**Sub-micro analog servo for park-size model aircraft**

**Who it is for**
- Makers of ready-to-fly foam aircraft, who fit several to each one, and owners who buy spares.
- It moves a control surface through a pushrod and holds it where the receiver asks.

**Performance**
- Supply: 4.8 to 6 V from the receiver.
- Stall torque: 0.13 N m at 4.8 V, drawing no more than 2.3 W.
- Speed: 60° in 0.12 s at 4.8 V, unloaded.
- Steady pushrod load: 0.2 kg at about 19 mm radius.
- Travel: 45° each way for pulses of 1 to 2 ms, repeated every 20 ms; 90° each way free of hard stops.

**Size and mass**
- 9 g class; 10 g at most with lead and horn.
- No deeper than 19 mm below the mounting plate, and no higher than 17.5 mm above it.

**It must fit**
- A plate cut-out of 25.5 × 12.5 mm, with 2 mm screws at 30 mm pitch.
- Standard horns: 21-tooth spline, 4.8 mm across.
- Receiver pins: three, 0.64 mm square at 2.54 mm pitch, supply in the middle, up to 170 mm away.

**Environment**
- Damp air, dust and grass. No waterproofing.
- Hard landings may break a cheap part, but an owner must be able to replace it with a small screwdriver.

**Volume and cost**
- 300,000 a year.
- A cheap product; cost decides between equal solutions.

**Maker**
- A moulder of small plastic parts with a hand assembly line and bench presses.
- Its moulded bores vary by up to 0.075 mm in all, and their axes lie within a circle of 0.1 mm.

The designer's answer:

**What the motor has to be multiplied by**

A small brushed motor with a 10 ohm winding keeps within the power limit: 4.8² / 10 = 2.3 W. It gives 2.5 mN m/A and 16,300 rpm unloaded. About 0.46 A gets through the electronics and lead at stall. Less 0.05 A for friction, that is 0.41 × 2.5 = 1.03 mN m.

Four greased gear stages pass about 65 %. Torque then asks for a reduction of at least 130 / (1.03 × 0.65) = 194. Speed allows at most 16,300 / 83.3 rpm = 196. There is no room for a different compromise, so I look for tooth counts close to 195.

The steady load is 0.2 × 9.81 × 19.2 mm = 38 mN m, under a third of stall.

**Fitting the cut-out**

The body is 24 × 11.7 mm. The motor is a flat-sided can, 10 × 8 × 12 mm, standing upright with its pinion at the top. Laid down, can and shaft would take 15 mm of the 21.9 mm between the end walls. The 8 mm potentiometer would have to go above the motor, and the first mesh would become a crown gear.

The strain relief stands 3.9 mm out of the end wall, so the servo can't drop straight in. It tips in, lead end first. The longest section then runs from above the relief to the far bottom edge: √(24² + 7²) = 25.0 mm, which passes 25.5 in a thin plate.

**Four stages on two axes**

Gears in a row, each on its own axis, would need 5.3 + 3 × 5.7 mm of centres plus half a motor and half a wheel, over 31 mm. Instead they are stacked: the first and third gears spin on a fixed pin, the second on the output's own shaft.

The stages are 8:45, 11:45, 11:34 and 10:27, which is 192:1. That is 1 % under the torque's figure, which the check below takes up. Three stages would need a last wheel of about 58 teeth. At 5.7 mm centres its module falls to 0.17, so the teeth are little more than half as deep and have the same bearing play to absorb.

Teeth get coarser and wider toward the output: modules 0.2, 0.2, 0.25 and 0.3, on wheel faces of 0.7, 1.2, 2.2 and 4.4 mm. At the last mesh, 130 N mm / 4.16 mm = 31.3 N. With a form factor of about 0.45, 31.3 / (4.4 × 0.3 × 0.45) = 53 MPa. Acetal yields near 68 MPa, so moulded acetal does at 4.8 V, and metal gears would add cost and mass.

**Damp air and the first gear**

The first gear is nylon, because its pinion is in the fastest plastic-to-plastic mesh and nylon wears less on acetal than acetal on itself. The price is swelling: 0.7 % of a 4.5 mm pitch radius is 0.03 mm. Its two meshes therefore have 0.25 and 0.2 module of backlash where the others have 0.1, and deeper pinion roots.

The motor pinion is brass. Its rim is only about 0.25 mm thick under the teeth, and plastic that thin would creep and lose its press fit.

**Keeping the gear load off the potentiometer**

The potentiometer must read the output directly, but a cheap one shouldn't be a bearing. A 1.2 mm shaft is pressed 4.6 mm into the output gear and runs in the gear deck. Below that, its flat slides into the potentiometer's hollow rotor. The gear's 5 mm neck runs in the top cover.

The mesh pushes with about 35 N. Some 12 N of it reaches the deck, and a pushrod can add 2 N. Over 6 mm of lever and a section modulus of 0.17 mm³, that is 400 to 500 MPa in bending. Soft steel would bend, so the shaft is hardened bearing steel.

A lug on the output gear meets ribs in the cover 100° each way. The potentiometer covers 220°, so it never reaches its own end.

**A case that opens both ways**

Motor and potentiometer go in from below and gears from above, so the deck belongs to a middle part with a cover on each side. A two-part case would need a separate gear plate. The deck also sets the centres that matter most in one moulding: motor, pin and shaft.

The mounting tabs are on the top cover, level with its seam. Four 1.2 × 20 mm screws pass up from the base and reach 4.2 mm into the top cover. Stepped lips 0.5 mm high locate the parts and slow dust.

**Board, lead and plug**

The board is 9.8 × 9.3 mm and lies beside the motor, under the potentiometer, whose legs drop straight into it. Two short wires feed the motor. The bridge is rated 2.5 A against 0.58 A at a 6 V stall and up to twice that on a reversal. The three-wire ribbon leaves through a soft strain relief squeezed between middle case and bottom cover. No wire crosses a moving joint.

**Making 300,000**

At this volume every plastic piece but the film label is moulded. The case is ABS, which shrinks little and evenly, with walls of 1.05 mm and draft of 0.6° or 1°. Each plastic gear has three gates, sunk so that their marks can't touch the next piece. The pinion is parted from drawn brass pinion wire, and pin and shaft are headed, hardened and ground. Motor, potentiometer, screws, plug housing and contacts are bought.

**Assembly and repair**

The pinion is pressed on the motor, and the motor into the middle case. The potentiometer snaps in, the board is soldered to it, and the strain relief is laid in its notch. From above come the pin and the first, second and third gears. A crescent on the deck centres the second gear until the output shaft passes through it. The shaft is pressed into the output gear on the bench, so that force never reaches the potentiometer. Then come grease, covers, screws, label and horn.

To change a gear, the owner takes off the horn and four screws and lifts the top cover.

**Check against the brief**

- Stall torque: 1.03 × 192 × 0.65 = 129 mN m against 130, missed by 1 % on an assumed efficiency. Tests must show 66 %, or the motor needs a winding of about 9.7 ohm.
- Supply: motor and bridge take 4.8 to 6 V, but a stall at 6 V takes the teeth to their yield, see below. Open.
- Power at stall: 4.8 × 0.465 = 2.2 W against 2.3 W. Met down to a winding of 9.7 ohm.
- Speed: 16,300 / 192 = 85 rpm against 83 needed. Drag in the gears could use up those 2 %, so it is to be tested. If it does, the motor needs less friction, as torque has nothing to give.
- Steady load: 38 mN m against 43 mN m rated, a third of stall. The motor's maker has to confirm its 0.17 A as continuous; wear to be tested.
- Travel: 100° each way to the stops against 90°. Met. The 45° for a pulse depends on the controller's program and is trimmed at final test; to be tested.
- Mass: about 9 g, but without the wires, which add about 1 g, or the board's parts. That leaves nothing of the 10 g, so the ribbon or case must get lighter. To be weighed.
- Depth below the plate: 16.8 mm of 19. Height above it, to the horn screw's head: 15.8 mm of 17.5. Both met.
- Cut-out: met for a plate up to about 1.5 mm thick, by √(24² + 8.6²) = 25.5 mm; thicker ones need a shallower relief, to be tested. Screw pitch of 30 mm, 21-tooth spline of 4.8 mm and contacts for 0.64 mm pins at 2.54 mm: met.
- Lead: about 190 mm to the plug, against 170 mm. Met.
- Damp: allowed for in the first two meshes, but lasting damp can double that swelling, and damp PA6 yields near 45 MPa where the first gear's teeth bear 44 at stall. It needs a nylon that takes up less water, to be tested. Dust: to be tested, since the lips break at the screw bosses and the lead end.
- Repair with a screwdriver: met for horn, top cover and plastic gears, if the spare output gear is sold with its shaft pressed in; the motor and potentiometer are soldered, which the buyer has yet to agree to.
- Moulding variation: within their limits the gears' bores keep at least 0.01 mm of play, and the gear pin stays tight in the deck. But those limits span 0.06 to 0.065 mm against the maker's 0.075, and the deck's axes have a circle of 0.095 mm against its 0.1, so it must prove both on bores this small. With all play taken up, the teeth overlap by only an estimated 6 % in the middle of the limits. Centres only 0.02 mm too long use that up, so the mould must be corrected for them and the loosest sets are to be tested.
- Cost: not costed.

Three weak spots remain. There is no clutch, so a blow on the control surface can strip a gear, and a stripped gear lets go of the surface in flight. The instructions must have the owner try each surface after a hard landing. A full stall at 6 V would also take the teeth to about 53 × 6 / 4.8 = 66 MPa or slightly more, which is acetal's yield. The controller must therefore chop the motor's drive above 4.8 V, at about 20 kHz, too fast for the rotor to follow. With the drive on for 4.8 / 6 = 80 % of the time at 6 V, a stall would draw 0.58 × 0.8 = 0.46 A on average, and the teeth would stay near 53 MPa. That isn't in the model yet. The third weak spot stays open until the buyer has judged it: the play of plain bearings and meshes adds up to an estimated 1.8° at the horn, about 0.6 mm at the outer hole.

design.py (build123d, millimetres) builds the pieces and their assembly, and ends with product, the parts list, where each made piece names the folder of its shop programs. Its other words: bodies: what moves as one, the first standing still; joins: how the copies of a body hold; joints: a tree, each at 0 in the pose drawn; couples: gears, screws, belts and cables; cables: drawn only; order: each copy with the way it comes from, and how far; show: about six seconds of the product at work; yearly: how many are made in a year; spec: the ratings, loads, sizes and flows of such a product; drives: what moves each axis; tools: tool points with their payload; tolerances: datums, sizes and fits that matter, by piece. Part 1 of 2:

FILE: design.py
"""Sub-micro analog servo of the 9 g class: three-part case, four spur stages, potentiometer feedback."""

import math

from build123d import *


# Case. x runs from the lead end to the label end; the origin is the middle of the base.
LENGTH, WIDTH, CORNER = 24, 11.7, 0.9
COVER_CORNER = 0.65
WALL = 1.05  # thick enough for ABS to fill
DRAFT, BOTTOM_DRAFT = 0.6, 1
LOWER_SEAM, UPPER_SEAM, LABEL_DECK, TOWER_TOP = 5.6, 16.8, 23, 27
EDGE, INSIDE_R = 0.3, 0.25
CHAMFER_RUN, CHAMFER_DROP = 1.7, 1.35
TOWER_R, LOBE_X, LOBE_R, LOBE_BLEND = 6.1, -0.9, 3.3, 0.5  # at the foot of their draft
RING_D, RING_TOP_D, RING_HIGH = 9.5, 8.6, 0.5
# The tabs take 2 mm screws beside a cut-out of 25.5 x 12.5, which lets the strain relief dip through first
TAB_SPAN, TAB_THICK, TAB_CORNER, TAB_HOLE, TAB_PITCH = 34.8, 1.5, 1.1, 2.5, 30
LABEL_X, LABEL_LONG, LABEL_WIDE, LABEL_CORNER, LABEL_THICK, LABEL_MARGIN, LABEL_SUNK = 5.9, 5.5, 9.2, 0.4, 0.15, 0.2, 0.25
NOTCH, NOTCH_DEEP = 2.8, 1
LIP, LIP_HIGH, LIP_PLAY, LIP_BREAK = 0.5, 0.5, 0.05, 3
RIB, LEAD_IN = 1, 0.3
GATE_WELL_X, GATE_WELL_D, GATE_WELL_DEEP, GATE_POST_X, GATE_POST_D = -4, 2, 0.3, 8.6, 1.4
GEAR_DECK_UNDER, GEAR_DECK = 14.1, 15.2  # sunk below the seam, which leaves height for wide teeth

# Case screws, thread-forming
SCREW_X, SCREW_Y, SCREW_HEAD_D, SCREW_HEAD_HIGH = 10.5, 4.3, 2.4, 0.95
SCREW_D, SCREW_LONG, SCREW_THREAD, SCREW_PITCH = 1.2, 20, 5, 0.4
SCREW_CLEAR, SCREW_PILOT, PILOT_SPARE, BOSS_R, COVER_BOSS_R = 1.3, 0.95, 0.5, 1.65, 1.35
SCREW_SPOTS = [(i * SCREW_X, j * SCREW_Y) for i in (-1, 1) for j in (-1, 1)]

# Gear train, 192:1. Each stage: module, teeth of pinion and wheel, profile shift of pinion and wheel, pressure angle, pinion's dedendum, backlash.
# At stall the acetal teeth bear 54 MPa and the first gear's nylon ones 44; at the rated torque, a third of that.
# Each moulded pinion has a rim about as deep as its teeth.
# The nylon first gear swells in damp air, so the wheels of its two meshes have thinner teeth, and their pinions deeper roots.
ADDENDUM, DEDENDUM, BACKLASH, TIP_LAND = 1.1, 1.25, 0.1, 0.25  # in modules; long teeth keep the contact ratio over 1.1 with all play taken up
STAGE_1 = (0.2, 8, 45, 0.6, -0.6, 20, 1.5, 0.25)
STAGE_2 = (0.2, 11, 45, 0.6, -0.07, 20, 1.35, 0.2)
STAGE_3 = (0.25, 11, 34, 0.45, -0.14, 25, DEDENDUM, BACKLASH)
STAGE_4 = (0.3, 10, 27, 0.4, 0.13, 25, DEDENDUM, BACKLASH)
CENTRES = 5.7  # of the last three stages, whose shifts open them to it
OUTPUT_X = -6.3
PIN_X = OUTPUT_X + CENTRES
MOTOR_X = PIN_X + STAGE_1[0] * (STAGE_1[1] + STAGE_1[2]) / 2
RUN_PLAY, SEAT_PLAY = 0.04, 0.03  # ground core pins form these bores
# Limits of the moulded seats that carry the train: a press fit stays tight over its band, and a bearing free
PRESS_BAND, BOSS_BAND, BORE_BAND = (-0.05, 0.01), (-0.04, 0.035), (-0.03, 0.035)
DECK_BEARING_BAND, COVER_BEARING_BAND, NECK_BAND = (-0.02, 0.045), (-0.02, 0.055), (-0.055, 0.02)
DECK_ZONE, COVER_ZONE = 0.095, 0.1  # diameters within which the seats' axes lie
END_PLAY, WHEEL_GAP, TIP_GAP, PLAY, GAP = 0.2, 0.3, 0.15, 0.1, 0.2
PIN_GRIP, SHAFT_GRIP, KEY_GRIP, PINION_GRIP, BOSS_GRIP, RIB_GRIP = 0.015, 0.03, 0.02, 0.05, 0.036, 0.08  # interferences
FACE_1, FACE_2, FACE_3, FACE_4 = 0.7, 1.2, 2.2, 4.4  # face widths of the wheels
GEAR_1_Z = 15.6
GEAR_2_Z = GEAR_1_Z + FACE_1 + WHEEL_GAP
GEAR_3_Z = GEAR_2_Z + FACE_2 + WHEEL_GAP
OUTPUT_Z = GEAR_3_Z + FACE_3 + WHEEL_GAP
OUTPUT_WHEEL_TOP = OUTPUT_Z + FACE_4
STACK_CEILING = OUTPUT_WHEEL_TOP + END_PLAY / 2  # both stacks float by END_PLAY under it; the output gear stands in the middle of its float
TOWER_CEILING, RING_CEILING = TOWER_TOP - WALL, TOWER_TOP + RING_HIGH - WALL
PIN_D, PIN_LONG, PIN_CHAMFER, PIN_Z, PIN_BOSS_R, PIN_ROOM_R = 1, 11.8, 0.05, 14.6, 1.2, 2.15
CRESCENT_R, CRESCENT_BORE_R, CRESCENT_PAST, NEST_DEEP = 2.2, 1, 0.7, 0.2  # the second gear's seat
GEAR_GATES, GEAR_WELL, GATE_MARK = 3, 1.2, 0.5  # each gear's pin gates are sunk until their marks clear the next piece
GEAR_1_WELLS = (3, GATE_MARK - (GEAR_1_Z - GEAR_DECK))  # radius of their ring and depth
GEAR_2_WELLS = (3.2, GATE_MARK - (WHEEL_GAP - END_PLAY))
GEAR_3_WELLS = (3, GATE_MARK - (WHEEL_GAP - END_PLAY))

# Output shaft and horn
TRAVEL, OVERTRAVEL = 90, 10  # each way from neutral; the lug meets its ribs well beyond what a pulse can command
NECK_D, NECK_PLAY = 5, 0.08
POT_SHAFT_D, POT_SHAFT_LONG, POT_SHAFT_Z, POT_SHAFT_CHAMFER, POT_FLAT, POT_KEY_LONG = 1.2, 14, 11.2, 0.15, 0.95, 2.1  # hardened, for 400 MPa at stall
LUG_R, LUG_WIDE, STOP_R, STOP_LONG, STOP_THICK = 4.1, 2, 3.5, 2.8, 1.4
CORING_IN_R, CORING_OUT_R, CORING_WEB, CORING_TAPER = 1.6, 2.6, 2, 0.05
SPLINE_TEETH, SPLINE_D, SPLINE_DEEP, SPLINE_TOP, SPLINE_GRIP = 21, 4.8, 0.25, 30.4, 0.04  # 21-tooth servo spline, a snug push fit
HORN_Z, HUB_D, HUB_HIGH, HORN_ANGLE = 27.9, 6.6, 3.8, 92
ARM_LONG, ARM_THICK, ARM_TIP_D = 19, 1.6, 4
ARM_HOLES, ARM_HOLE_D = (9.7, 19.2), 1.2
HORN_HEAD_D, HORN_HEAD_HIGH, HORN_HEAD_SUNK, HORN_SCREW_TURN = 3.8, 1.3, 0.4, 65
HORN_SCREW_D, HORN_SCREW_LONG, HORN_SCREW_PITCH, HORN_PILOT = 2, 5, 0.6, 1.6
HORN_SCREW_Z = HORN_Z + HUB_HIGH - HORN_HEAD_SUNK
GATE_SLOT_TURN = HORN_ANGLE + 180 / SPLINE_TEETH  # the gates' slots in the spline's end each span two teeth

# Motor, flat-sided can; its front face lies against the gear deck
MOTOR_D, MOTOR_FLATS, MOTOR_LONG, MOTOR_SHAFT_D, MOTOR_SHAFT_OUT = 10, 8, 12, 0.8, 3
MOTOR_BOSS_D, MOTOR_BOSS_HIGH, REAR_BOSS_HIGH, MOTOR_TAG_X, MOTOR_TAG_LONG = 4, 0.9, 0.7, 3.5, 0.9
MOTOR_TAG_WIDE, MOTOR_TAG_THICK, CAN_FRONT, BRUSH_CAP = 1.2, 0.25, 0.6, 1.4
ARMATURE_D, ARMATURE_LONG, ARMATURE_DOWN, ARMATURE_SLOT, COMMUTATOR_D = 6.6, 6, 1.8, 0.9, 2
MOTOR_RIB_PITCH, CRADLE_X, CRADLE_GAP, CRADLE_THICK, CRADLE_LONG, BACKING_R = 4.4, -4.1, 5.4, 1.2, 8, 2.75
VOLTS, MOTOR_OHMS = 4.8, 10
MOTOR_REAR = GEAR_DECK_UNDER - MOTOR_LONG
PINION_FACE = 1.8
PINION_Z = GEAR_DECK_UNDER + MOTOR_SHAFT_OUT - PLAY - PINION_FACE

# Potentiometer, with a hollow rotor; ribs grip it under the gear deck, and two hooks snap over the deck with room to spare
POT_D, POT_HIGH, POT_CORNERS, SPIGOT_D, SPIGOT_HIGH = 8, 3.2, (2.4, 0.6), 3, 0.6
POT_LEG, POT_LEG_PITCH, POT_LEG_PROUD = 0.45, 1.6, 0.7
WIPER_D, WIPER_HIGH, WIPER_DOWN, WIPER_HUB_D = 5.2, 1.3, 1.1, 2.4
HOOK_WIDE, HOOK_THICK, HOOK_ROOT, HOOK_SLIT, HOOK_BARB, HOOK_HEAD, HOOK_ROOM = 1.8, 0.4, 0.45, 0.45, 0.3, 0.9, 0.15

# Wires: the three-way ribbon of the lead, and the two to the motor
WIRE_D, WIRE_PITCH, MOTOR_WIRE_D = 1.1, 1.15, 0.6

# Board, beside the motor and under the potentiometer
BOARD_X0, BOARD_X1, BOARD_WIDE, BOARD_THICK, BOARD_Z = -10.25, -0.45, 9.3, 0.8, LOWER_SEAM + WIRE_D / 2
BOARD_CUT_X, BOARD_CUT_Y, BOARD_CUT_BEVEL = 1.55, 2.2, 0.9  # its corners clear the screw bosses
TERMINAL_X, LEAD_PAD_X, MOTOR_PAD_Y, LEG_HOLE, WIRE_HOLE = -1.55, -9.2, 3.2, 0.75, 0.6
LEDGE_XS, BOARD_PLAY = (-8.4, -3.6), 0.15

# Lead, strain relief and plug
RELIEF_OUT, RELIEF_WIDE, RELIEF_HIGH, RELIEF_CORNER, RELIEF_TAPER = 3.9, 5.5, 2.8, 0.9, 1.5
RELIEF_NECK_WIDE, RELIEF_NECK_HIGH, RELIEF_NECK_CORNER, RELIEF_SQUEEZE = 4.6, 2.3, 0.6, 0.25
RELIEF_FLANGE, RELIEF_FLANGE_WIDE, RELIEF_FLANGE_HIGH = 0.6, 5.2, 3.3
PLUG_LONG, PLUG_WIDE, PLUG_HIGH, PLUG_PITCH = 14, 7.9, 2.6, 2.54  # mates with a JR receiver header: 0.64 square pins at 2.54
PLUG_NOSE, PLUG_KEY, PLUG_GRIP, PLUG_MOUTH = 1, 0.6, 5, 1
LATCH_X, LATCH_LONG, LATCH_WIDE, TONGUE_LONG = 9.5, 2, 1.4, 3
CONTACT_LONG, CONTACT_SIDE, BARB_LONG, BARB_HIGH, BARB_WIDE = 11, 1.6, 1.5, 0.35, 0.9

LOW = (Align.CENTER, Align.CENTER, Align.MIN)
HIGH = (Align.CENTER, Align.CENTER, Align.MAX)


def lean(z):
    """How far the drafted outside of the case stands in at height z."""
    return abs(z - LOWER_SEAM) * math.tan(math.radians(DRAFT if z > LOWER_SEAM else BOTTOM_DRAFT))


def level(z):
    return Plane.XY.offset(z)


def drafted(plan, high, angle=DRAFT):
    """A level sketch drawn up (or down, if high is negative), narrowing as it goes."""
    way = (0, 0, math.copysign(1, high))
    with BuildPart() as prism:
        for face in plan.faces():
            solid = Solid.extrude(face, Vector(0, 0, high))
            add(solid.draft([f for f in solid.faces() if abs(f.normal_at().Z) < 0.5], Plane(face.center(), z_dir=way), angle))
    return prism.part


def pocket(plan, high, angle=DRAFT):
    """A drafted hollow with its far corners rounded."""
    with BuildPart() as hollow:
        add(drafted(plan, high, angle))
        fillet(hollow.edges().group_by(Axis.Z)[-1 if high > 0 else 0], INSIDE_R)
    return hollow.part


def case_plan(z, corner=CORNER):
    """The case's outline at height z."""
    with BuildSketch(level(z)) as plan:
        RectangleRounded(LENGTH - 2 * lean(z), WIDTH - 2 * lean(z), corner - lean(z))
    return plan.sketch


def room_plan(z, boss_r):
    """The room inside the walls at height z, less the four screw bosses."""
    step = lean(z) + WALL
    with BuildSketch(level(z)) as plan:
        Rectangle(LENGTH - 2 * step, WIDTH - 2 * step)
        with Locations(*[(x * (1 + 1 / SCREW_X), y * (1 + 1 / SCREW_Y)) for x, y in SCREW_SPOTS]):
            RectangleRounded(2 * boss_r + 2, 2 * boss_r + 2, boss_r, mode=Mode.SUBTRACT)
    return plan.sketch


def tower_plan(outline, tower_r, lobe_x, lobe_r):
    """The gear tower within an outline at the upper seam: square at the lead end, round toward the label, with the lobe over the gear pin."""
    with BuildSketch(level(UPPER_SEAM)) as plan:
        with Locations((OUTPUT_X, 0)):
            Circle(tower_r)
            Rectangle(LENGTH, 2 * WIDTH, align=(Align.MAX, Align.CENTER))
        with Locations((lobe_x, 0)):
            Circle(lobe_r)
        add(outline.moved(Pos(0, 0, -UPPER_SEAM)), mode=Mode.INTERSECT)
        fillet([v for v in plan.vertices() if v.X > OUTPUT_X + 0.1 and abs(v.Y) > 1], LOBE_BLEND)
    return plan.sketch


def gear_plan(module, teeth, shift, angle, dedendum, thinned, turn, z):
    """Involute spur teeth with rounded roots at height z, one of them centred on the angle turn."""
    pressure = math.radians(angle)
    pitch_r = module * teeth / 2
    base_r, root_r, tip_r = pitch_r * math.cos(pressure), pitch_r - module * (dedendum - shift), pitch_r + module * (ADDENDUM + shift)
    thick = module * (math.pi / 2 + 2 * shift * math.tan(pressure) - thinned)

    def half(r):
        roll = math.acos(min(base_r / r, 1))
        return thick / (2 * pitch_r) + math.tan(pressure) - pressure - math.tan(roll) + roll

    def spot(r, way):
        return r * math.cos(way), r * math.sin(way)

    while 2 * tip_r * half(tip_r) < TIP_LAND * module:
        tip_r -= module / 100
    foot_r = max(base_r, root_r + 0.3 * module)
    radii = [foot_r + (tip_r - foot_r) * f for f in (0, 0.1, 0.3, 0.6, 1)]
    step = 2 * math.pi / teeth
    with BuildLine() as tooth:
        for side in (-1, 1):
            Spline(*[spot(r, side * half(r)) for r in radii])
        ThreePointArc(spot(tip_r, -half(tip_r)), spot(tip_r, 0), spot(tip_r, half(tip_r)))
        ThreePointArc(spot(foot_r, half(foot_r)), spot(root_r, step / 2), spot(foot_r, step - half(foot_r)))
    with BuildSketch(level(z)) as plan:
        make_face([edge.rotate(Axis.Z, turn + k * 360 / teeth) for k in range(teeth) for edge in tooth.edges()])
    return plan.sketch


def pinion_plan(stage, toward, z):
    """A stage's pinion, with a tooth toward its wheel."""
    module, teeth, _, shift, _, angle, dedendum, _ = stage
    return gear_plan(module, teeth, shift, angle, dedendum, BACKLASH / 2, toward, z)


def wheel_plan(stage, toward, z):
    """A stage's wheel, with a gap toward its pinion."""
    module, _, teeth, _, shift, angle, _, backlash = stage
    return gear_plan(module, teeth, shift, angle, DEDENDUM, backlash - BACKLASH / 2, toward + 180 / teeth, z)


def wheel_room(stage):
    """The radius that a stage's wheel needs, with the gap round its tips."""
    module, _, teeth, _, shift, *_ = stage
    return module * (teeth / 2 + ADDENDUM + shift) + TIP_GAP


def spline_plan(d, turn, z):
    """The 21-tooth servo spline, d over its tips."""
    step = 360 / SPLINE_TEETH
    tooth = ((d / 2 - SPLINE_DEEP, -0.42), (d / 2, -0.12), (d / 2, 0.12), (d / 2 - SPLINE_DEEP, 0.42))
    with BuildSketch(level(z)) as plan:
        Polygon(*[Vector(r, 0).rotate(Axis.Z, turn + (k + f) * step) for k in range(SPLINE_TEETH) for r, f in tooth], align=None)
    return plan.sketch


def flatted_plan(d, flats, z):
    """A circle with two flats that face along y."""
    with BuildSketch(level(z)) as plan:
        Circle(d / 2)
        Rectangle(2 * d, flats, mode=Mode.INTERSECT)
    return plan.sketch


def d_plan(d, across, z):
    """A circle with one flat, across from its far side."""
    with BuildSketch(level(z)) as plan:
        Circle(d / 2)
        with Locations((0, across - d / 2)):
            Rectangle(d, d, align=(Align.CENTER, Align.MIN), mode=Mode.SUBTRACT)
    return plan.sketch


def relief_notch():
    """The opening in the end wall, half in each case part. It squeezes the strain relief's neck onto the lead."""
    with BuildSketch(Plane.YZ.offset(-LENGTH / 2 - 1)) as plan:
        with Locations((0, LOWER_SEAM)):
            RectangleRounded(RELIEF_NECK_WIDE, RELIEF_NECK_HIGH - RELIEF_SQUEEZE, RELIEF_NECK_CORNER)
    return plan.sketch


def lip_plan(seam, play):
    """The stepped dust lip of a seam. It stops short of the screw bosses and of the lead end."""
    step = lean(seam) + LIP + play
    with BuildSketch(level(seam)) as plan:
        Rectangle(2 * (SCREW_X - BOSS_R - play), WIDTH - 2 * step)
        Rectangle(LENGTH / 2 - step, 2 * (SCREW_Y - BOSS_R - play), align=(Align.MIN, Align.CENTER))
    return plan.sketch


def gear_tower():
    with BuildPart() as tower:
        add(drafted(tower_plan(case_plan(UPPER_SEAM, COVER_CORNER), TOWER_R, LOBE_X, LOBE_R), TOWER_TOP - UPPER_SEAM))
        fillet(tower.edges().group_by(Axis.Z)[-1], EDGE)
        with Locations((OUTPUT_X, 0, TOWER_TOP)):
            Cone(RING_D / 2, RING_TOP_D / 2, RING_HIGH, align=LOW)
        fillet(tower.edges().group_by(Axis.Z)[-1], EDGE / 2)
        fillet([e for e in tower.edges().filter_by(GeomType.CIRCLE) if abs(e.radius - RING_D / 2) < 0.01 and abs(e.center().Z - TOWER_TOP) < 0.01], EDGE / 2)
    return tower.part


def tab_blends():
    """Coves between the tabs and the end walls, which run out round the cover's corners."""
    top = UPPER_SEAM + TAB_THICK
    with BuildPart() as blends:
        add(drafted(case_plan(UPPER_SEAM, COVER_CORNER), TAB_THICK + 2 * EDGE))
        with Locations((0, 0, UPPER_SEAM)):
            Box(TAB_SPAN, 2 * WIDTH, TAB_THICK, align=LOW)
        fillet([e for e in blends.edges().filter_by_position(Axis.Z, top - PLAY, top + PLAY) if e.length < LENGTH and abs(e.center().X) < LENGTH / 2], EDGE)
        with Locations((0, 0, top - EDGE)):
            Box(LENGTH + 2 * EDGE, WIDTH - 2 * lean(top) - EDGE - PLAY, 3 * EDGE, align=LOW, mode=Mode.INTERSECT)
    return blends.part


def mounting_tabs():
    with BuildPart() as tabs:
        with BuildSketch(level(UPPER_SEAM)):
            RectangleRounded(TAB_SPAN, WIDTH - 2 * lean(UPPER_SEAM), TAB_CORNER)
        extrude(amount=TAB_THICK, taper=DRAFT)
        with GridLocations(TAB_PITCH, 0, 2, 1):
            Cylinder(TAB_HOLE / 2, TOWER_TOP, align=LOW, mode=Mode.SUBTRACT)
        fillet(tabs.edges().group_by(Axis.Z)[-1], EDGE / 2)
    return tabs.part


def gear_room():
    """The hollow of the top cover."""
    ceiling, walls = LABEL_DECK - LABEL_SUNK - WALL, room_plan(UPPER_SEAM, COVER_BOSS_R)
    with BuildPart() as room:
        add(pocket(walls, ceiling - UPPER_SEAM))
        split(bisect_by=chamfer_plane().offset(-WALL), keep=Keep.BOTTOM)
        add(drafted(tower_plan(walls, TOWER_R - WALL, PIN_X, PIN_ROOM_R), TOWER_CEILING - UPPER_SEAM))
        # The lug's track rises under the ring
        with BuildSketch(level(OUTPUT_WHEEL_TOP), mode=Mode.PRIVATE) as track:
            with Locations((OUTPUT_X, 0)):
                Circle(LUG_R + INSIDE_R)
        add(pocket(track.sketch, RING_CEILING - OUTPUT_WHEEL_TOP))
        # The walls are eased beside the wheels
        with Locations((OUTPUT_X, 0, UPPER_SEAM)):
            Cylinder(wheel_room(STAGE_2), GEAR_3_Z + END_PLAY - UPPER_SEAM, align=LOW)
        with BuildSketch(level(GEAR_3_Z), mode=Mode.PRIVATE) as ease:
            with Locations((OUTPUT_X, 0)):
                Circle(wheel_room(STAGE_4) + PLAY / 2)
        add(drafted(ease.sketch, OUTPUT_WHEEL_TOP + WHEEL_GAP - GEAR_3_Z))
        extrude(lip_plan(UPPER_SEAM, 0), LIP_HIGH + PLAY)
    return room.part


def chamfer_plane():
    return Plane((LENGTH / 2 - lean(LABEL_DECK) - CHAMFER_RUN, 0, LABEL_DECK), z_dir=(CHAMFER_DROP, 0, CHAMFER_RUN))


def make_top_cover():
    with BuildPart() as cover:
        add(drafted(case_plan(UPPER_SEAM, COVER_CORNER), LABEL_DECK - UPPER_SEAM))
        split(bisect_by=chamfer_plane(), keep=Keep.BOTTOM)
        fillet(cover.edges().filter_by(Axis.Y).group_by(Axis.Z)[-1].sort_by(Axis.X)[-1], 2 * EDGE)
        fillet([e for e in cover.edges() if e.bounding_box().min.Z > UPPER_SEAM + 1 and not (e.length > WIDTH / 2 and 0 < e.center().X < SCREW_X and abs(e.center().Y) < 1)], EDGE)
        add(gear_tower())
        add(mounting_tabs())
        add(tab_blends())
        with BuildSketch(level(LABEL_DECK)):
            with Locations((LABEL_X, 0)):
                RectangleRounded(LABEL_LONG + 2 * LABEL_MARGIN, LABEL_WIDE + 2 * LABEL_MARGIN, LABEL_CORNER + LABEL_MARGIN)
        extrude(amount=-LABEL_SUNK, mode=Mode.SUBTRACT)
        add(gear_room(), mode=Mode.SUBTRACT)
        # Stop ribs for the output gear's lug; their undersides keep the gear down
        for side in (-1, 1):
            with BuildSketch(level(STACK_CEILING)):
                with Locations(Pos(OUTPUT_X, 0) * Rot(0, 0, 180 + side * (TRAVEL + OVERTRAVEL))):
                    with Locations((STOP_R, side * (LUG_WIDE + STOP_THICK) / 2)):
                        Rectangle(STOP_LONG, STOP_THICK)
                with Locations((OUTPUT_X, 0)):
                    Circle(NECK_D / 2 + GAP, mode=Mode.SUBTRACT)
            extrude(amount=RING_CEILING - STACK_CEILING)
        # Upper seat of the gear pin
        with Locations((PIN_X, 0, STACK_CEILING)):
            Cylinder(PIN_BOSS_R, RING_CEILING - STACK_CEILING, align=LOW)
        with Locations(Plane((PIN_X, 0, STACK_CEILING), z_dir=(0, 0, -1))):
            CounterSinkHole(PIN_D / 2, PIN_D / 2 + PLAY, PIN_Z + PIN_LONG + PLAY - STACK_CEILING, 90)
        # Plain bearing of the output neck
        with Locations(Plane((OUTPUT_X, 0, RING_CEILING), z_dir=(0, 0, -1))):
            Cylinder((NECK_D + NECK_PLAY) / 2, 2 * WALL, align=HIGH, mode=Mode.SUBTRACT)
            Cone((NECK_D + NECK_PLAY) / 2, NECK_D / 2 + GAP - SEAT_PLAY, GAP, align=HIGH, mode=Mode.SUBTRACT)
        with Locations(*[Plane((x, y, UPPER_SEAM), z_dir=(0, 0, -1)) for x, y in SCREW_SPOTS]):
            CounterSinkHole(SCREW_PILOT / 2, SCREW_CLEAR / 2, NOTCH_DEEP + SCREW_LONG + PILOT_SPARE - UPPER_SEAM, 60)
    return cover.part


def side_ribs(xs, across, z, thick=RIB):
    """Pairs of ribs on the long walls at height z, with a gap of across between them."""
    with BuildSketch(level(z)) as plan:
        with Locations(*[(x, 0) for x in xs]):
            Rectangle(thick, WIDTH - 2 * (LIP + LIP_PLAY) - 0.1)
        Rectangle(LENGTH, across, mode=Mode.SUBTRACT)
    return plan.sketch


def motor_cradle():
    """Seven ribs that grip the can: four on its flats for the torque, three on its round sides for the mesh."""
    with BuildSketch(level(GEAR_DECK_UNDER)) as plan:
        add(side_ribs((MOTOR_X - MOTOR_RIB_PITCH / 2, MOTOR_X + MOTOR_RIB_PITCH / 2), MOTOR_FLATS - RIB_GRIP, 0))
        add(side_ribs((MOTOR_X + CRADLE_X,), CRADLE_GAP, 0, CRADLE_THICK))
        with Locations((MOTOR_X, 0)):
            Rectangle(LENGTH / 2 - LIP - MOTOR_X, CRADLE_THICK, align=(Align.MIN, Align.CENTER))
            add(flatted_plan(MOTOR_D - RIB_GRIP, MOTOR_FLATS - 2 * RIB_GRIP, 0), mode=Mode.SUBTRACT)
    return drafted(plan.sketch, -CRADLE_LONG)


def make_middle_case():
    high = UPPER_SEAM - LOWER_SEAM
    with BuildPart() as case:
        add(drafted(case_plan(LOWER_SEAM), high))
        add(pocket(room_plan(LOWER_SEAM, BOSS_R), GEAR_DECK_UNDER - LOWER_SEAM), mode=Mode.SUBTRACT)
        # Ribs clock the potentiometer, and their ends are the board's ledges
        add(drafted(side_ribs(LEDGE_XS, POT_D - RIB_GRIP, GEAR_DECK_UNDER), BOARD_Z + BOARD_THICK - GEAR_DECK_UNDER))
        add(motor_cradle())
        # Lip that locates the top cover; it breaks off beside the second wheel
        with BuildSketch(level(UPPER_SEAM)):
            add(lip_plan(UPPER_SEAM, LIP_PLAY).moved(Pos(0, 0, -UPPER_SEAM)))
            with Locations((OUTPUT_X, 0)):
                Rectangle(LIP_BREAK, WIDTH, mode=Mode.SUBTRACT)
        extrude(amount=LIP_HIGH)
        # Well over the gear deck, eased round the first two wheels
        with BuildSketch(level(GEAR_DECK)):
            add(room_plan(UPPER_SEAM, BOSS_R).moved(Pos(0, 0, -UPPER_SEAM)))
        extrude(amount=UPPER_SEAM + LIP_HIGH - GEAR_DECK, mode=Mode.SUBTRACT)
        for x, z, stage in ((PIN_X, GEAR_1_Z, STAGE_1), (OUTPUT_X, GEAR_2_Z, STAGE_2)):
            with Locations((x, 0, z - GAP)):
                Cylinder(wheel_room(stage), high, align=LOW, mode=Mode.SUBTRACT)
        # Crescent that carries the second gear; it reaches past the axis as far as the first wheel allows
        with BuildSketch(level(GEAR_DECK)):
            with Locations((OUTPUT_X + CRESCENT_PAST, 0)):
                Rectangle(2 * CRESCENT_R, 2 * CRESCENT_R, align=(Align.MAX, Align.CENTER))
            with Locations((OUTPUT_X, 0)):
                Circle(CRESCENT_R, mode=Mode.INTERSECT)
                Circle(CRESCENT_BORE_R, mode=Mode.SUBTRACT)
        extrude(amount=GEAR_2_Z + NEST_DEEP - GEAR_DECK)
        # Lower bearing of the output; its boss is the spigot that centres the potentiometer
        with Locations((OUTPUT_X, 0, GEAR_DECK_UNDER)):
            Cylinder(SPIGOT_D / 2, SPIGOT_HIGH, align=HIGH)
        with Locations((OUTPUT_X, 0, GEAR_DECK)):
            CounterSinkHole((POT_SHAFT_D + SEAT_PLAY) / 2, POT_SHAFT_D / 2 + PLAY, 2 * WALL, 90)
        # Windows for the potentiometer's hooks
        with Locations(*[(OUTPUT_X, side * (POT_D - RIB) / 2, GEAR_DECK_UNDER) for side in (-1, 1)]):
            Box(HOOK_WIDE + PLAY, RIB, GEAR_DECK - GEAR_DECK_UNDER, align=LOW, mode=Mode.SUBTRACT)
        # Post that takes the gate, away from the faces that run
        with Locations((GATE_POST_X, 0, GEAR_DECK)):
            Cone(GATE_POST_D / 2 + PLAY, GATE_POST_D / 2, UPPER_SEAM - GEAR_DECK, align=LOW)
        # Lower seat of the gear pin, and the pilot of the motor's boss
        with Locations((PIN_X, 0, GEAR_DECK)):
            Cylinder(PIN_BOSS_R, GEAR_1_Z - GEAR_DECK, align=LOW)
        with Locations((PIN_X, 0, GEAR_1_Z)):
            CounterSinkHole((PIN_D - PIN_GRIP) / 2, PIN_D / 2 + PLAY, GEAR_1_Z - PIN_Z, 90)
        with Locations(Plane((MOTOR_X, 0, GEAR_DECK_UNDER), z_dir=(0, 0, -1))):
            CounterSinkHole((MOTOR_BOSS_D - BOSS_GRIP) / 2, MOTOR_BOSS_D / 2 + PLAY, 2 * WALL, 90)
        extrude(lip_plan(LOWER_SEAM, 0), LIP_HIGH + PLAY, mode=Mode.SUBTRACT)
        extrude(relief_notch(), 1 + WALL + PLAY, mode=Mode.SUBTRACT)
        with Locations(*[(x, y, LOWER_SEAM) for x, y in SCREW_SPOTS]):
            Cone(SCREW_CLEAR / 2 + lean(UPPER_SEAM), SCREW_CLEAR / 2, high, align=LOW, mode=Mode.SUBTRACT)
    return case.part


def make_bottom_cover():
    with BuildPart() as cover:
        add(drafted(case_plan(LOWER_SEAM), -LOWER_SEAM, BOTTOM_DRAFT))
        fillet(cover.edges().group_by(Axis.Z)[0], EDGE)
        extrude(lip_plan(LOWER_SEAM, LIP_PLAY), LIP_HIGH)
        extrude(room_plan(LOWER_SEAM, BOSS_R), LIP_HIGH, mode=Mode.SUBTRACT)
        add(pocket(room_plan(LOWER_SEAM, BOSS_R), WALL - LOWER_SEAM, BOTTOM_DRAFT), mode=Mode.SUBTRACT)
        # The floor steps up over the screw notches
        with BuildSketch(level(WALL)):
            with GridLocations(LENGTH, WIDTH, 2, 2):
                RectangleRounded(2 * (NOTCH + WALL), 2 * (NOTCH + WALL), SCREW_HEAD_D / 2 + WALL)
            Rectangle(LENGTH - WALL, WIDTH - WALL, mode=Mode.INTERSECT)
        extrude(amount=MOTOR_REAR - GAP - WALL)
        with BuildSketch():
            with GridLocations(LENGTH, WIDTH, 2, 2):
                RectangleRounded(2 * NOTCH, 2 * NOTCH, SCREW_HEAD_D / 2)
        extrude(amount=NOTCH_DEEP, mode=Mode.SUBTRACT)
        # Well for the gate's mark
        with Locations((GATE_WELL_X, 0)):
            Cylinder(GATE_WELL_D / 2 + WALL / 2, WALL + GATE_WELL_DEEP, align=LOW)
            Cylinder(GATE_WELL_D / 2, GATE_WELL_DEEP, align=LOW, mode=Mode.SUBTRACT)
        # Ring that takes the motor's rear boss and backs its brush cap, and ribs that back the board
        with Locations((MOTOR_X, 0, WALL)):
            Cylinder(BACKING_R, MOTOR_REAR - GAP - WALL, align=LOW)
        with Locations((MOTOR_X, 0, MOTOR_REAR - GAP)):
            Hole((MOTOR_BOSS_D + PLAY) / 2, MOTOR_REAR - GAP - WALL)
            Cone((MOTOR_BOSS_D + PLAY) / 2, MOTOR_BOSS_D / 2 + GAP, GAP, align=HIGH, mode=Mode.SUBTRACT)
        add(drafted(side_ribs(LEDGE_XS, POT_D, WALL), BOARD_Z - BOARD_PLAY - WALL))
        extrude(relief_notch(), 1 + WALL + PLAY, mode=Mode.SUBTRACT)
        with Locations(*[(x, y, NOTCH_DEEP) for x, y in SCREW_SPOTS]):
            Cone(SCREW_CLEAR / 2, SCREW_CLEAR / 2 + lean(NOTCH_DEEP), LOWER_SEAM - NOTCH_DEEP, align=LOW, mode=Mode.SUBTRACT)
    return cover.part


def make_label():
    with BuildPart() as label:
        with BuildSketch():
            RectangleRounded(LABEL_LONG, LABEL_WIDE, LABEL_CORNER)
        extrude(amount=LABEL_THICK)
    return label.part


def make_motor_pinion():
    """Brass, bored through, and pressed along its whole length onto the shaft's knurl."""
    with BuildPart() as pinion:
        extrude(pinion_plan(STAGE_1, 180, 0), PINION_FACE)
        with Locations(Plane(origin=(0, 0, 0), z_dir=(0, 0, -1))):
            CounterSinkHole((MOTOR_SHAFT_D - PINION_GRIP) / 2, (MOTOR_SHAFT_D + PLAY) / 2, counter_sink_angle=90)
    return pinion.part


def gate_wells(radius, deep):
    """The wells of the pin gates in a wheel's underside."""
    with BuildPart() as wells:
        with PolarLocations(radius, GEAR_GATES):
            Cylinder(GEAR_WELL / 2, deep, align=LOW)
    return wells.part


def compound_gear(wheel, face, wheel_toward, pinion, high, pinion_toward, wells):
    """A wheel with the next stage's pinion on top."""
    with BuildPart() as gear:
        extrude(wheel_plan(wheel, wheel_toward, 0), face)
        extrude(pinion_plan(pinion, pinion_toward, face), high - face)
        add(gate_wells(*wells), mode=Mode.SUBTRACT)
    return gear.part


def pin_gear(*sizes):
    """A compound gear that drops over the gear pin, and spins on it."""
    with BuildPart() as gear:
        add(compound_gear(*sizes))
        with Locations(Plane(origin=(0, 0, 0), z_dir=(0, 0, -1))):
            CounterSinkHole((PIN_D + RUN_PLAY) / 2, PIN_D / 2 + GAP, counter_sink_angle=90)
    return gear.part


def make_first_gear():
    return pin_gear(STAGE_1, FACE_1, 0, STAGE_2, GEAR_3_Z - GEAR_1_Z, 180, GEAR_1_WELLS)


def make_second_gear():
    """It spins on the potentiometer's shaft, which enters from above; until then the nest in its underside centres it on the crescent."""
    high = OUTPUT_Z - END_PLAY / 2 - GEAR_2_Z
    with BuildPart() as gear:
        add(compound_gear(STAGE_2, FACE_2, 0, STAGE_3, high, 0, GEAR_2_WELLS))
        Cylinder(CRESCENT_R + PLAY, NEST_DEEP, align=LOW, mode=Mode.SUBTRACT)
        with Locations((0, 0, high)):
            CounterSinkHole((POT_SHAFT_D + RUN_PLAY) / 2, POT_SHAFT_D / 2 + GAP, counter_sink_angle=90)
    return gear.part


def make_third_gear():
    return pin_gear(STAGE_3, FACE_3, 180, STAGE_4, STACK_CEILING - END_PLAY - GEAR_3_Z, 180, GEAR_3_WELLS)


def shaft_socket():
    """The potentiometer's shaft is pressed in to the floor. The round length takes its bending, and the flat clocks it to the lug."""
    bore, deep = POT_SHAFT_D - SHAFT_GRIP, POT_SHAFT_Z + POT_SHAFT_LONG - OUTPUT_Z
    with BuildPart() as socket:
        with BuildSketch(Plane.XZ):
            Polygon((0, 0), (bore / 2 + GAP, 0), (bore / 2, GAP), (bore / 2, deep), (0, deep), align=None)
        revolve(axis=Axis.Z)
        with Locations((0, POT_FLAT - SHAFT_GRIP - bore / 2, deep)):
            Box(POT_SHAFT_D, POT_SHAFT_D, 2 * (POT_KEY_LONG - GAP), align=(Align.CENTER, Align.MIN, Align.CENTER), mode=Mode.SUBTRACT)
    return socket.part


def make_output_gear():
    lug_top, neck_top, top = RING_CEILING - END_PLAY - OUTPUT_Z, TOWER_TOP + RING_HIGH - OUTPUT_Z, SPLINE_TOP - OUTPUT_Z
    with BuildPart() as gear:
        extrude(wheel_plan(STAGE_4, 0, 0), FACE_4)
        with BuildSketch(level(FACE_4)):  # stop lug
            Circle(LUG_R)
            Rectangle(LUG_R, LUG_WIDE, align=(Align.MAX, Align.CENTER), mode=Mode.INTERSECT)
        extrude(amount=lug_top - FACE_4)
        Cylinder(NECK_D / 2, neck_top, align=LOW)
        extrude(spline_plan(SPLINE_D, HORN_ANGLE, neck_top), top - neck_top)
        with BuildSketch(Plane.XZ):  # lead-in of the spline, and the coring of the wheel
            Polygon((SPLINE_D / 2 - LEAD_IN, top), (SPLINE_D / 2 + LEAD_IN, top - 2 * LEAD_IN), (SPLINE_D / 2 + LEAD_IN, top), align=None)
            Polygon((CORING_IN_R, 0), (CORING_OUT_R, 0), (CORING_OUT_R - CORING_TAPER, FACE_4 - CORING_WEB), (CORING_IN_R + CORING_TAPER, FACE_4 - CORING_WEB), align=None)
        revolve(axis=Axis.Z, mode=Mode.SUBTRACT)
        add(shaft_socket(), mode=Mode.SUBTRACT)
        with Locations((0, 0, top)):
            CounterSinkHole(HORN_PILOT / 2, HORN_SCREW_D / 2 + 0.05, SPLINE_TOP - HORN_SCREW_Z + HORN_SCREW_LONG + PILOT_SPARE, 60)
            with PolarLocations(0, GEAR_GATES, GATE_SLOT_TURN):  # slots that sink the gates below the horn's seat
                Box(SPLINE_D, GEAR_WELL, GATE_MARK, align=(Align.MIN, Align.CENTER, Align.MAX), mode=Mode.SUBTRACT)
    return gear.part


def make_horn():
    spread = math.degrees(math.acos((HUB_D - ARM_TIP_D) / 2 / ARM_LONG))
    root, tip = Vector(HUB_D / 2, 0).rotate(Axis.Z, spread), Vector(ARM_TIP_D / 2, 0).rotate(Axis.Z, spread) + Vector(ARM_LONG, 0)
    with BuildPart() as horn:
        with BuildSketch(level(HUB_HIGH - ARM_THICK)):
            with BuildLine():
                ThreePointArc(root, (-HUB_D / 2, 0), (root.X, -root.Y))
                Line((root.X, -root.Y), (tip.X, -tip.Y))
                ThreePointArc((tip.X, -tip.Y), (ARM_LONG + ARM_TIP_D / 2, 0), tip)
                Line(tip, root)
            make_face()
        extrude(amount=ARM_THICK)
        fillet(horn.edges().group_by(Axis.Z)[-1], EDGE)
        Cylinder(HUB_D / 2, HUB_HIGH - ARM_THICK, align=LOW)
        extrude(spline_plan(SPLINE_D - SPLINE_GRIP, 0, 0), SPLINE_TOP - HORN_Z, mode=Mode.SUBTRACT)
        Cone(SPLINE_D / 2 + PLAY, SPLINE_D / 2 - LEAD_IN, LEAD_IN + PLAY, align=LOW, mode=Mode.SUBTRACT)
        with Locations((0, 0, HUB_HIGH)):
            CounterBoreHole(HORN_SCREW_D / 2 + PLAY, HORN_HEAD_D / 2 + PLAY, HORN_HEAD_SUNK)
        with Locations(*[(r, 0, HUB_HIGH) for r in ARM_HOLES]):
            Hole(ARM_HOLE_D / 2)
    return horn.part


def pan_screw(d, long, head_d, head_high):
    """A cross-recessed pan head screw; the origin is under the head."""
    rim, arm = 0.45 * head_high, 0.36 * head_d
    with BuildPart() as screw:
        with BuildSketch(Plane.XZ):
            with BuildLine():
                Polyline((head_d / 2, rim), (head_d / 2, 0), (d / 2, 0), (d / 2, 0.3 * d - long), (0.3 * d, -long), (0, -long), (0, head_high))
                Spline((0, head_high), (0.36 * head_d, 0.84 * head_high), (head_d / 2, rim), tangents=((1, 0), (0, -1)))
            make_face()
        revolve(axis=Axis.Z)
        for plane in (Plane.XZ, Plane.YZ):
            with BuildSketch(plane):
                Polygon((-arm, head_high), (-arm / 4, head_high / 10), (arm / 4, head_high / 10), (arm, head_high), align=None)
            extrude(amount=0.075 * head_d, both=True, mode=Mode.SUBTRACT)
        with Locations((0, 0, head_high / 5)):
            Cone(arm / 6, 0.62 * arm, 0.8 * head_high, align=LOW, mode=Mode.SUBTRACT)
    return screw.part


def make_horn_screw():
    return pan_screw(HORN_SCREW_D, HORN_SCREW_LONG, HORN_HEAD_D, HORN_HEAD_HIGH)


def make_case_screw():
    return pan_screw(SCREW_D, SCREW_LONG, SCREW_HEAD_D, SCREW_HEAD_HIGH)


def make_gear_pin():
    with BuildPart() as pin:
        Cylinder(PIN_D / 2, PIN_LONG, align=LOW)
        chamfer(pin.edges().filter_by(GeomType.CIRCLE), PIN_CHAMFER)
    return pin.part


def make_motor_can():
    """Can, magnets, brush cap and tags; the origin is the middle of the front face."""
    with BuildPart() as can:
        extrude(flatted_plan(MOTOR_D, MOTOR_FLATS, -MOTOR_LONG), MOTOR_LONG)
        fillet(can.edges().group_by(Axis.Z)[-1], EDGE)
        Cylinder(MOTOR_BOSS_D / 2, MOTOR_BOSS_HIGH, align=LOW)
        with Locations((0, 0, -MOTOR_LONG)):
            Cylinder(MOTOR_BOSS_D / 2, REAR_BOSS_HIGH, align=HIGH)
            with GridLocations(2 * MOTOR_TAG_X, 0, 2, 1):
                Box(MOTOR_TAG_WIDE, MOTOR_TAG_THICK, MOTOR_TAG_LONG, align=HIGH)
        with Locations((0, 0, -CAN_FRONT)):
            Cylinder(ARMATURE_D / 2 + GAP, MOTOR_LONG - CAN_FRONT - BRUSH_CAP, align=HIGH, mode=Mode.SUBTRACT)
        with Locations((0, 0, MOTOR_BOSS_HIGH)):
            Hole((MOTOR_SHAFT_D + SEAT_PLAY) / 2, MOTOR_LONG + MOTOR_BOSS_HIGH)
    return can.part


def make_motor_rotor():
    """Shaft, three-pole armature and commutator."""
    with BuildPart() as rotor:
        with Locations((0, 0, MOTOR_SHAFT_OUT)):
            Cylinder(MOTOR_SHAFT_D / 2, MOTOR_SHAFT_OUT + MOTOR_LONG - GAP, align=HIGH)
        chamfer(rotor.edges().group_by(Axis.Z)[-1], PLAY)
        with BuildSketch(level(-ARMATURE_DOWN)):
            Circle(ARMATURE_D / 2)
            with PolarLocations(ARMATURE_D / 2, 3):
                Rectangle(ARMATURE_D / 2, ARMATURE_SLOT, mode=Mode.SUBTRACT)
        extrude(amount=-ARMATURE_LONG)
        with Locations((0, 0, -CAN_FRONT - PLAY)):
            Cylinder(COMMUTATOR_D / 2, MOTOR_LONG - CAN_FRONT - BRUSH_CAP - 2 * PLAY, align=HIGH)
    return rotor.part


def make_pot_body():
    """Housing, two hooks and three legs; the origin is the middle of the top face."""
    leg_x, leg_z, leg_end = TERMINAL_X - OUTPUT_X, -POT_HIGH, BOARD_Z - POT_LEG_PROUD - GEAR_DECK_UNDER
    side, root, catch = POT_D / 2, HOOK_ROOT - POT_HIGH, GEAR_DECK - GEAR_DECK_UNDER + HOOK_ROOM
    with BuildPart() as pot:
        with BuildSketch():
            Rectangle(POT_D, POT_D)
            chamfer(vertices().group_by(Axis.X)[0], POT_CORNERS[0])
            chamfer(vertices().group_by(Axis.X)[-1], POT_CORNERS[1])
        extrude(amount=-POT_HIGH)
        with GridLocations(0, POT_D, 1, 2):
            Box(HOOK_WIDE + 2 * HOOK_SLIT, 2 * (HOOK_THICK + HOOK_SLIT), -root, align=HIGH, mode=Mode.SUBTRACT)
        with BuildSketch(Plane.YZ):
            Polygon((side - HOOK_THICK, root), (side, root), (side, catch), (side + HOOK_BARB, catch), (side - PLAY, catch + HOOK_HEAD),
                    (side - HOOK_THICK, catch + HOOK_HEAD), align=None)
            mirror(about=Plane.YZ)
        extrude(amount=HOOK_WIDE / 2, both=True)
        for k in (-1, 0, 1):
            with BuildSketch(Plane.XZ.offset(k * POT_LEG_PITCH)):
                with Locations((leg_x + POT_LEG / 2, leg_z + POT_LEG)):
                    Rectangle(leg_x - side + POT_LEG, POT_LEG, align=Align.MAX)
                    Rectangle(POT_LEG, leg_z + POT_LEG - leg_end, align=Align.MAX)
            extrude(amount=POT_LEG / 2, both=True)
        with Locations((0, 0, GAP - WIPER_DOWN)):
            Cylinder(WIPER_D / 2 + GAP, WIPER_HIGH + 2 * GAP, align=HIGH, mode=Mode.SUBTRACT)
        CounterSinkHole((SPIGOT_D + SEAT_PLAY) / 2, SPIGOT_D / 2 + LEAD_IN, WIPER_DOWN, 90)
        Hole((WIPER_HUB_D + PLAY) / 2)
    return pot.part

def make_pot_rotor():
    """Wiper disc and hub. It floats in the housing, and the shaft's flat slides snugly into it."""
    with BuildPart() as rotor:
        with Locations((0, 0, -WIPER_DOWN)):
            Cylinder(WIPER_D / 2, WIPER_HIGH, align=HIGH)
            Cylinder(WIPER_HUB_D / 2, POT_HIGH - WIPER_DOWN, align=HIGH)
            Cone(POT_FLAT - POT_SHAFT_D / 2 - PLAY, POT_SHAFT_D / 2 + PLAY, LEAD_IN, align=HIGH, mode=Mode.SUBTRACT)
        extrude(d_plan(POT_SHAFT_D, POT_FLAT - KEY_GRIP, 0), -POT_HIGH, mode=Mode.SUBTRACT)
    return rotor.part


def make_pot_shaft():
    """Fast in the output gear, it carries the second gear, runs in the deck and turns the potentiometer. Both ends are alike."""
    with BuildPart() as shaft:
        Cylinder(POT_SHAFT_D / 2, POT_SHAFT_LONG, align=LOW)
        chamfer(shaft.edges().filter_by(GeomType.CIRCLE), POT_SHAFT_CHAMFER)
        with Locations(*[(0, POT_FLAT - POT_SHAFT_D / 2, z) for z in (0, POT_SHAFT_LONG)]):
            Box(POT_SHAFT_D, POT_SHAFT_D, 2 * POT_KEY_LONG, align=(Align.CENTER, Align.MIN, Align.CENTER), mode=Mode.SUBTRACT)
    return shaft.part


def board_outline():
    half = BOARD_WIDE / 2
    cut_x, cut_y = BOARD_X0 + BOARD_CUT_X, half - BOARD_CUT_Y
    side = [(BOARD_X0, cut_y), (cut_x - BOARD_CUT_BEVEL, cut_y), (cut_x, cut_y + BOARD_CUT_BEVEL), (cut_x, half), (BOARD_X1, half)]
    return [(x, -y) for x, y in side] + side[::-1]


LEAD_PADS = [(LEAD_PAD_X, k * WIRE_PITCH) for k in (-1, 0, 1)]  # signal, supply, ground
POT_PADS = [(TERMINAL_X, k * POT_LEG_PITCH) for k in (-1, 0, 1)]
MOTOR_PADS = [(TERMINAL_X, k * MOTOR_PAD_Y) for k in (-1, 1)]


def make_board():
    with BuildPart() as board:
        with BuildSketch():
            Polygon(*board_outline(), align=None)
            with Locations(*POT_PADS):
                Circle(LEG_HOLE / 2, mode=Mode.SUBTRACT)
            with Locations(*LEAD_PADS, *MOTOR_PADS):
                Circle(WIRE_HOLE / 2, mode=Mode.SUBTRACT)
        extrude(amount=BOARD_THICK)
    return board.part


def make_strain_relief():
    """The origin is on the lead's centre line, at the outer face of the end wall."""
    with BuildPart() as relief:
        with BuildSketch(Plane.YZ):
            RectangleRounded(RELIEF_WIDE, RELIEF_HIGH, RELIEF_CORNER)
        extrude(amount=RELIEF_OUT, dir=(-1, 0, 0), taper=RELIEF_TAPER)
        fillet(relief.edges().group_by(Axis.X)[0], EDGE)
        with BuildSketch(Plane.YZ):
            RectangleRounded(RELIEF_NECK_WIDE, RELIEF_NECK_HIGH, RELIEF_NECK_CORNER)
        extrude(amount=WALL)
        with BuildSketch(Plane.YZ.offset(WALL)):
            RectangleRounded(RELIEF_FLANGE_WIDE, RELIEF_FLANGE_HIGH, RELIEF_NECK_CORNER)
        extrude(amount=RELIEF_FLANGE)
        with BuildSketch(Plane.YZ):
            SlotCenterToCenter(2 * WIRE_PITCH, WIRE_D)
        extrude(amount=RELIEF_OUT, both=True, mode=Mode.SUBTRACT)
    return relief.part


def make_plug_housing():
    """Three-way JR plug. The origin is the middle of the rear face; the mouths face +x."""
    bore = CONTACT_SIDE + PLAY
    with BuildPart() as plug:
        with BuildSketch(Plane.YZ):
            Rectangle(PLUG_WIDE, PLUG_HIGH)
            chamfer(vertices().group_by(Axis.Y)[0], PLUG_KEY)
        extrude(amount=PLUG_LONG)
        Box(PLUG_GRIP, PLUG_WIDE + GAP, PLUG_HIGH + GAP, align=(Align.MIN, Align.CENTER, Align.CENTER))
        with GridLocations(0, PLUG_PITCH, 1, 3):
            Box(PLUG_LONG - PLUG_NOSE, bore, bore, align=(Align.MIN, Align.CENTER, Align.CENTER), mode=Mode.SUBTRACT)
            Box(2 * PLUG_LONG, PLUG_MOUTH, PLUG_MOUTH, mode=Mode.SUBTRACT)
            with Locations((LATCH_X, 0, 0)):  # latch window, and the slits that free its tongue
                Box(LATCH_LONG, LATCH_WIDE, PLUG_HIGH, align=LOW, mode=Mode.SUBTRACT)
            with Locations(*[(LATCH_X - (LATCH_LONG + TONGUE_LONG) / 2, side * (LATCH_WIDE - GAP) / 2, 0) for side in (-1, 1)]):
                Box(TONGUE_LONG, GAP, PLUG_HIGH, align=LOW, mode=Mode.SUBTRACT)
    return plug.part


def make_plug_contact():
    """Crimp socket. The origin is the middle of its mouth; the wire enters from -x."""
    barb_x, back = LATCH_X - (LATCH_LONG - PLAY) / 2 - (PLUG_LONG - PLUG_NOSE), CONTACT_SIDE / 2
    with BuildPart() as contact:
        Box(CONTACT_LONG / 2, CONTACT_SIDE, CONTACT_SIDE, align=(Align.MAX, Align.CENTER, Align.CENTER))
        with BuildSketch(Plane.YZ):
            Circle(CONTACT_SIDE / 2 - 0.05)
        extrude(amount=-CONTACT_LONG)
        with BuildSketch(Plane.YZ):
            Circle(WIRE_D / 2 + 0.02)
        extrude(amount=-CONTACT_LONG, mode=Mode.SUBTRACT)
        with BuildSketch(Plane.XZ):  # barb that springs into the latch window
            Polygon((barb_x, back), (barb_x + BARB_LONG, back), (barb_x, back + BARB_HIGH), align=None)
        extrude(amount=BARB_WIDE / 2, both=True)
    return contact.part


PLUG_Z, LEAD_SPLIT = (PLUG_HIGH + GAP) / 2, 8  # the ribbon's wires part this far behind the plug
# The lead's centre line, leg by leg: length, turn to the left in degrees
LEAD_LEGS = [(4.2, 0, LOWER_SEAM), (3.6, 27, LOWER_SEAM), (12, -10, LOWER_SEAM), (38, 0, LOWER_SEAM), (16, -100, 5), (16, -100, 4.2), (16, -100, 3.4),
             (16, -100, 2.6), (16, -100, 1.8), (16, -100, 1), (30, 0, PLUG_Z)]


def lead_stations():
    """Place and heading at the end of each leg."""
    place, heading = Vector(-LENGTH / 2, 0, LOWER_SEAM), 180
    stations = [(Vector(LEAD_PAD_X, 0, LOWER_SEAM), heading)]
    for long, turn, z in LEAD_LEGS:
        chord = long * math.sin(math.radians(turn / 2)) / math.radians(turn / 2) if turn else long
        place = place + Vector(chord, 0, z - place.Z).rotate(Axis.Z, heading + turn / 2)
        heading += turn
        stations.append((place, heading))
    return stations


LEAD_END, LEAD_HEADING = lead_stations()[-1]
PLUG_PLACE = Pos(LEAD_END + Vector(LEAD_SPLIT, 0).rotate(Axis.Z, LEAD_HEADING)) * Rot(0, 0, LEAD_HEADING)


def lead_wire(lane, colour):
    """One wire of the ribbon, from its pad to its contact."""
    way = [(place + Vector(0, -lane * WIRE_PITCH).rotate(Axis.Z, heading), heading) for place, heading in lead_stations()]
    way += [((PLUG_PLACE * Pos(x, -lane * PLUG_PITCH)).position, LEAD_HEADING) for x in (0, PLUG_LONG - PLUG_NOSE - CONTACT_LONG + 1)]
    return {"d": WIRE_D, "finish": colour, "through": [["case", list(p), list(Vector(1, 0).rotate(Axis.Z, h))] for p, h in way]}


def motor_wire(side):
    """From the board's underside down to the floor, and along it to the near tag (side -1) or the far one (side 1)."""
    y, z, bend = side * MOTOR_PAD_Y, MOTOR_REAR - MOTOR_TAG_LONG + MOTOR_WIRE_D / 2, 4 * MOTOR_WIRE_D
    pad, tag = Vector(TERMINAL_X, y, z), Vector(MOTOR_X + side * MOTOR_TAG_X, side * 0.2, z)
    run = Vector(1, 0) if side > 0 else (tag - pad).normalized()
    way = [((TERMINAL_X, y, BOARD_Z), DOWN), (pad + Vector(0, 0, bend), DOWN), (pad + run * bend, run)]
    way += [((tag.X - y + tag.Y, y, z), run), (tag, (0, -1, 0))] if side > 0 else [(tag, run)]
    return {"d": MOTOR_WIRE_D, "finish": "#d82830 plastic", "through": [["case", list(p), list(d)] for p, d in way]}


def seat(x, z, d, band, **position):
    """The limits of a bore or neck on the centre plane."""
    return {"at": [x, 0, z], "d": d, "size": list(band), **position}


if __name__ == "__main__":
    case_screw, contact = make_case_screw(), make_plug_contact()
    assembly = Compound(children=[
        Location() * make_middle_case(),  # Middle case-1
        Location() * make_top_cover(),  # Top cover-1
        Location() * make_bottom_cover(),  # Bottom cover-1
        *[Pos(x, y, NOTCH_DEEP) * Rot(180, 0, 0) * case_screw for x, y in SCREW_SPOTS],  # Case screw
        Pos(LABEL_X, 0, LABEL_DECK - LABEL_SUNK) * make_label(),  # Label-1
        Pos(MOTOR_X, 0, GEAR_DECK_UNDER) * make_motor_can(),  # Motor can-1
        Pos(MOTOR_X, 0, GEAR_DECK_UNDER) * make_motor_rotor(),  # Motor rotor-1
        Pos(MOTOR_X, 0, PINION_Z) * make_motor_pinion(),  # Motor pinion-1
        Pos(PIN_X, 0, PIN_Z) * make_gear_pin(),  # Gear pin-1
        Pos(PIN_X, 0, GEAR_1_Z) * make_first_gear(),  # First gear-1
        Pos(OUTPUT_X, 0, GEAR_2_Z) * make_second_gear(),  # Second gear-1
        Pos(PIN_X, 0, GEAR_3_Z) * make_third_gear(),  # Third gear-1
        Pos(OUTPUT_X, 0, OUTPUT_Z) * make_output_gear(),  # Output gear-1
        Pos(OUTPUT_X, 0, HORN_Z) * Rot(0, 0, HORN_ANGLE) * make_horn(),  # Horn-1
        Pos(OUTPUT_X, 0, HORN_SCREW_Z) * Rot(0, 0, HORN_SCREW_TURN) * make_horn_screw(),  # Horn screw-1
        Pos(OUTPUT_X, 0, GEAR_DECK_UNDER) * make_pot_body(),  # Potentiometer body-1
        Pos(OUTPUT_X, 0, GEAR_DECK_UNDER) * make_pot_rotor(),  # Potentiometer rotor-1
        Pos(OUTPUT_X, 0, POT_SHAFT_Z) * make_pot_shaft(),  # Potentiometer shaft-1
        Pos(0, 0, BOARD_Z) * make_board(),  # Control board-1
        Pos(-LENGTH / 2, 0, LOWER_SEAM) * make_strain_relief(),  # Strain relief-1
        PLUG_PLACE * make_plug_housing(),  # Plug housing-1
        *[PLUG_PLACE * Pos(PLUG_LONG - PLUG_NOSE, k * PLUG_PITCH) * contact for k in (-1, 0, 1)],  # Plug contact
    ])

MOTOR = "brushed DC motor M10, flat can 8 x 10 x 12, 0.8 mm knurled shaft, to 6 V, 10 ohm, 2.5 mN m/A, 16300 rpm at 4.8 V"
POT = "servo potentiometer 5k linear, 220 degrees, snap-in, hollow rotor for a 1.2 mm D shaft"
STALL_TORQUE = 0.13  # N m
UP, DOWN = [0, 0, 1], [0, 0, -1]
CASE_SCREWS = [f"Case screw-{k}" for k in range(1, 5)]
CONTACTS = [f"Plug contact-{k}" for k in range(1, 4)]
HORN_TIP = Vector(OUTPUT_X, 0, HORN_Z + HUB_HIGH - ARM_THICK / 2) + Vector(ARM_HOLES[-1], 0).rotate(Axis.Z, HORN_ANGLE)

product = {
    "name": "Sub-micro analog RC servo, 9 g",
    "yearly": 300000,
    "pieces": {
        "Top cover": {"folder": "top_cover", "material": "ABS", "finish": "black plastic"},
        "Middle case": {"folder": "middle_case", "material": "ABS", "finish": "black plastic"},
        "Bottom cover": {"folder": "bottom_cover", "material": "ABS", "finish": "black plastic"},
        "Label": {"folder": "label", "material": "PET", "finish": "#242426 plastic"},
        "Motor pinion": {"folder": "motor_pinion", "material": "brass C360", "finish": "brass"},
        "First gear": {"folder": "first_gear", "material": "PA6", "finish": "white plastic"},
        "Second gear": {"folder": "second_gear", "material": "acetal (POM)", "finish": "white plastic"},
        "Third gear": {"folder": "third_gear", "material": "acetal (POM)", "finish": "white plastic"},
        "Output gear": {"folder": "output_gear", "material": "acetal (POM)", "finish": "white plastic"},
        "Horn": {"folder": "horn", "material": "PA6", "finish": "#e9e9ec plastic"},
        "Strain relief": {"folder": "strain_relief", "material": "TPE", "finish": "black rubber"},
        "Control board": {"folder": "control_board", "material": "FR4", "finish": "#1c6b35 plastic"},
        "Gear pin": {"folder": "gear_pin", "material": "bearing steel 100Cr6", "finish": "steel"},
        "Potentiometer shaft": {"folder": "potentiometer_shaft", "material": "bearing steel 100Cr6", "finish": "steel"},
        "Case screw": {"bought": "thread-forming screw for plastics 1.2 x 20, pan head, cross recess", "material": "steel", "finish": "nickel", "grams": 0.17,
                       "threads": [{"male": True, "d": SCREW_D, "pitch": -SCREW_PITCH, "from": [0, 0, SCREW_THREAD - SCREW_LONG], "to": [0, 0, -SCREW_LONG]}]},
        "Horn screw": {"bought": "thread-forming screw for plastics 2 x 5, pan head, cross recess", "material": "steel", "finish": "nickel", "grams": 0.17,
                       "threads": [{"male": True, "d": HORN_SCREW_D, "pitch": -HORN_SCREW_PITCH, "from": [0, 0, 0], "to": [0, 0, -HORN_SCREW_LONG]}]},
        "Motor can": {"bought": MOTOR, "material": "steel", "finish": "zinc steel", "grams": 2.0},
        "Motor rotor": {"bought": MOTOR, "material": "steel", "finish": "copper", "grams": 1.0},
        "Potentiometer body": {"bought": POT, "material": "PBT-GF30", "finish": "#58b858 plastic", "grams": 0.3},
        "Potentiometer rotor": {"bought": POT, "material": "acetal (POM)", "finish": "black plastic", "grams": 0.05},
        "Plug housing": {"bought": "JR servo plug housing, 3 ways, 2.54 mm pitch", "material": "PA6", "finish": "black plastic", "grams": 0.2},
        "Plug contact": {"bought": "crimp socket contact for 0.64 mm pins, gold plated, 3 A", "material": "phosphor bronze", "finish": "gold", "grams": 0.05},
    },
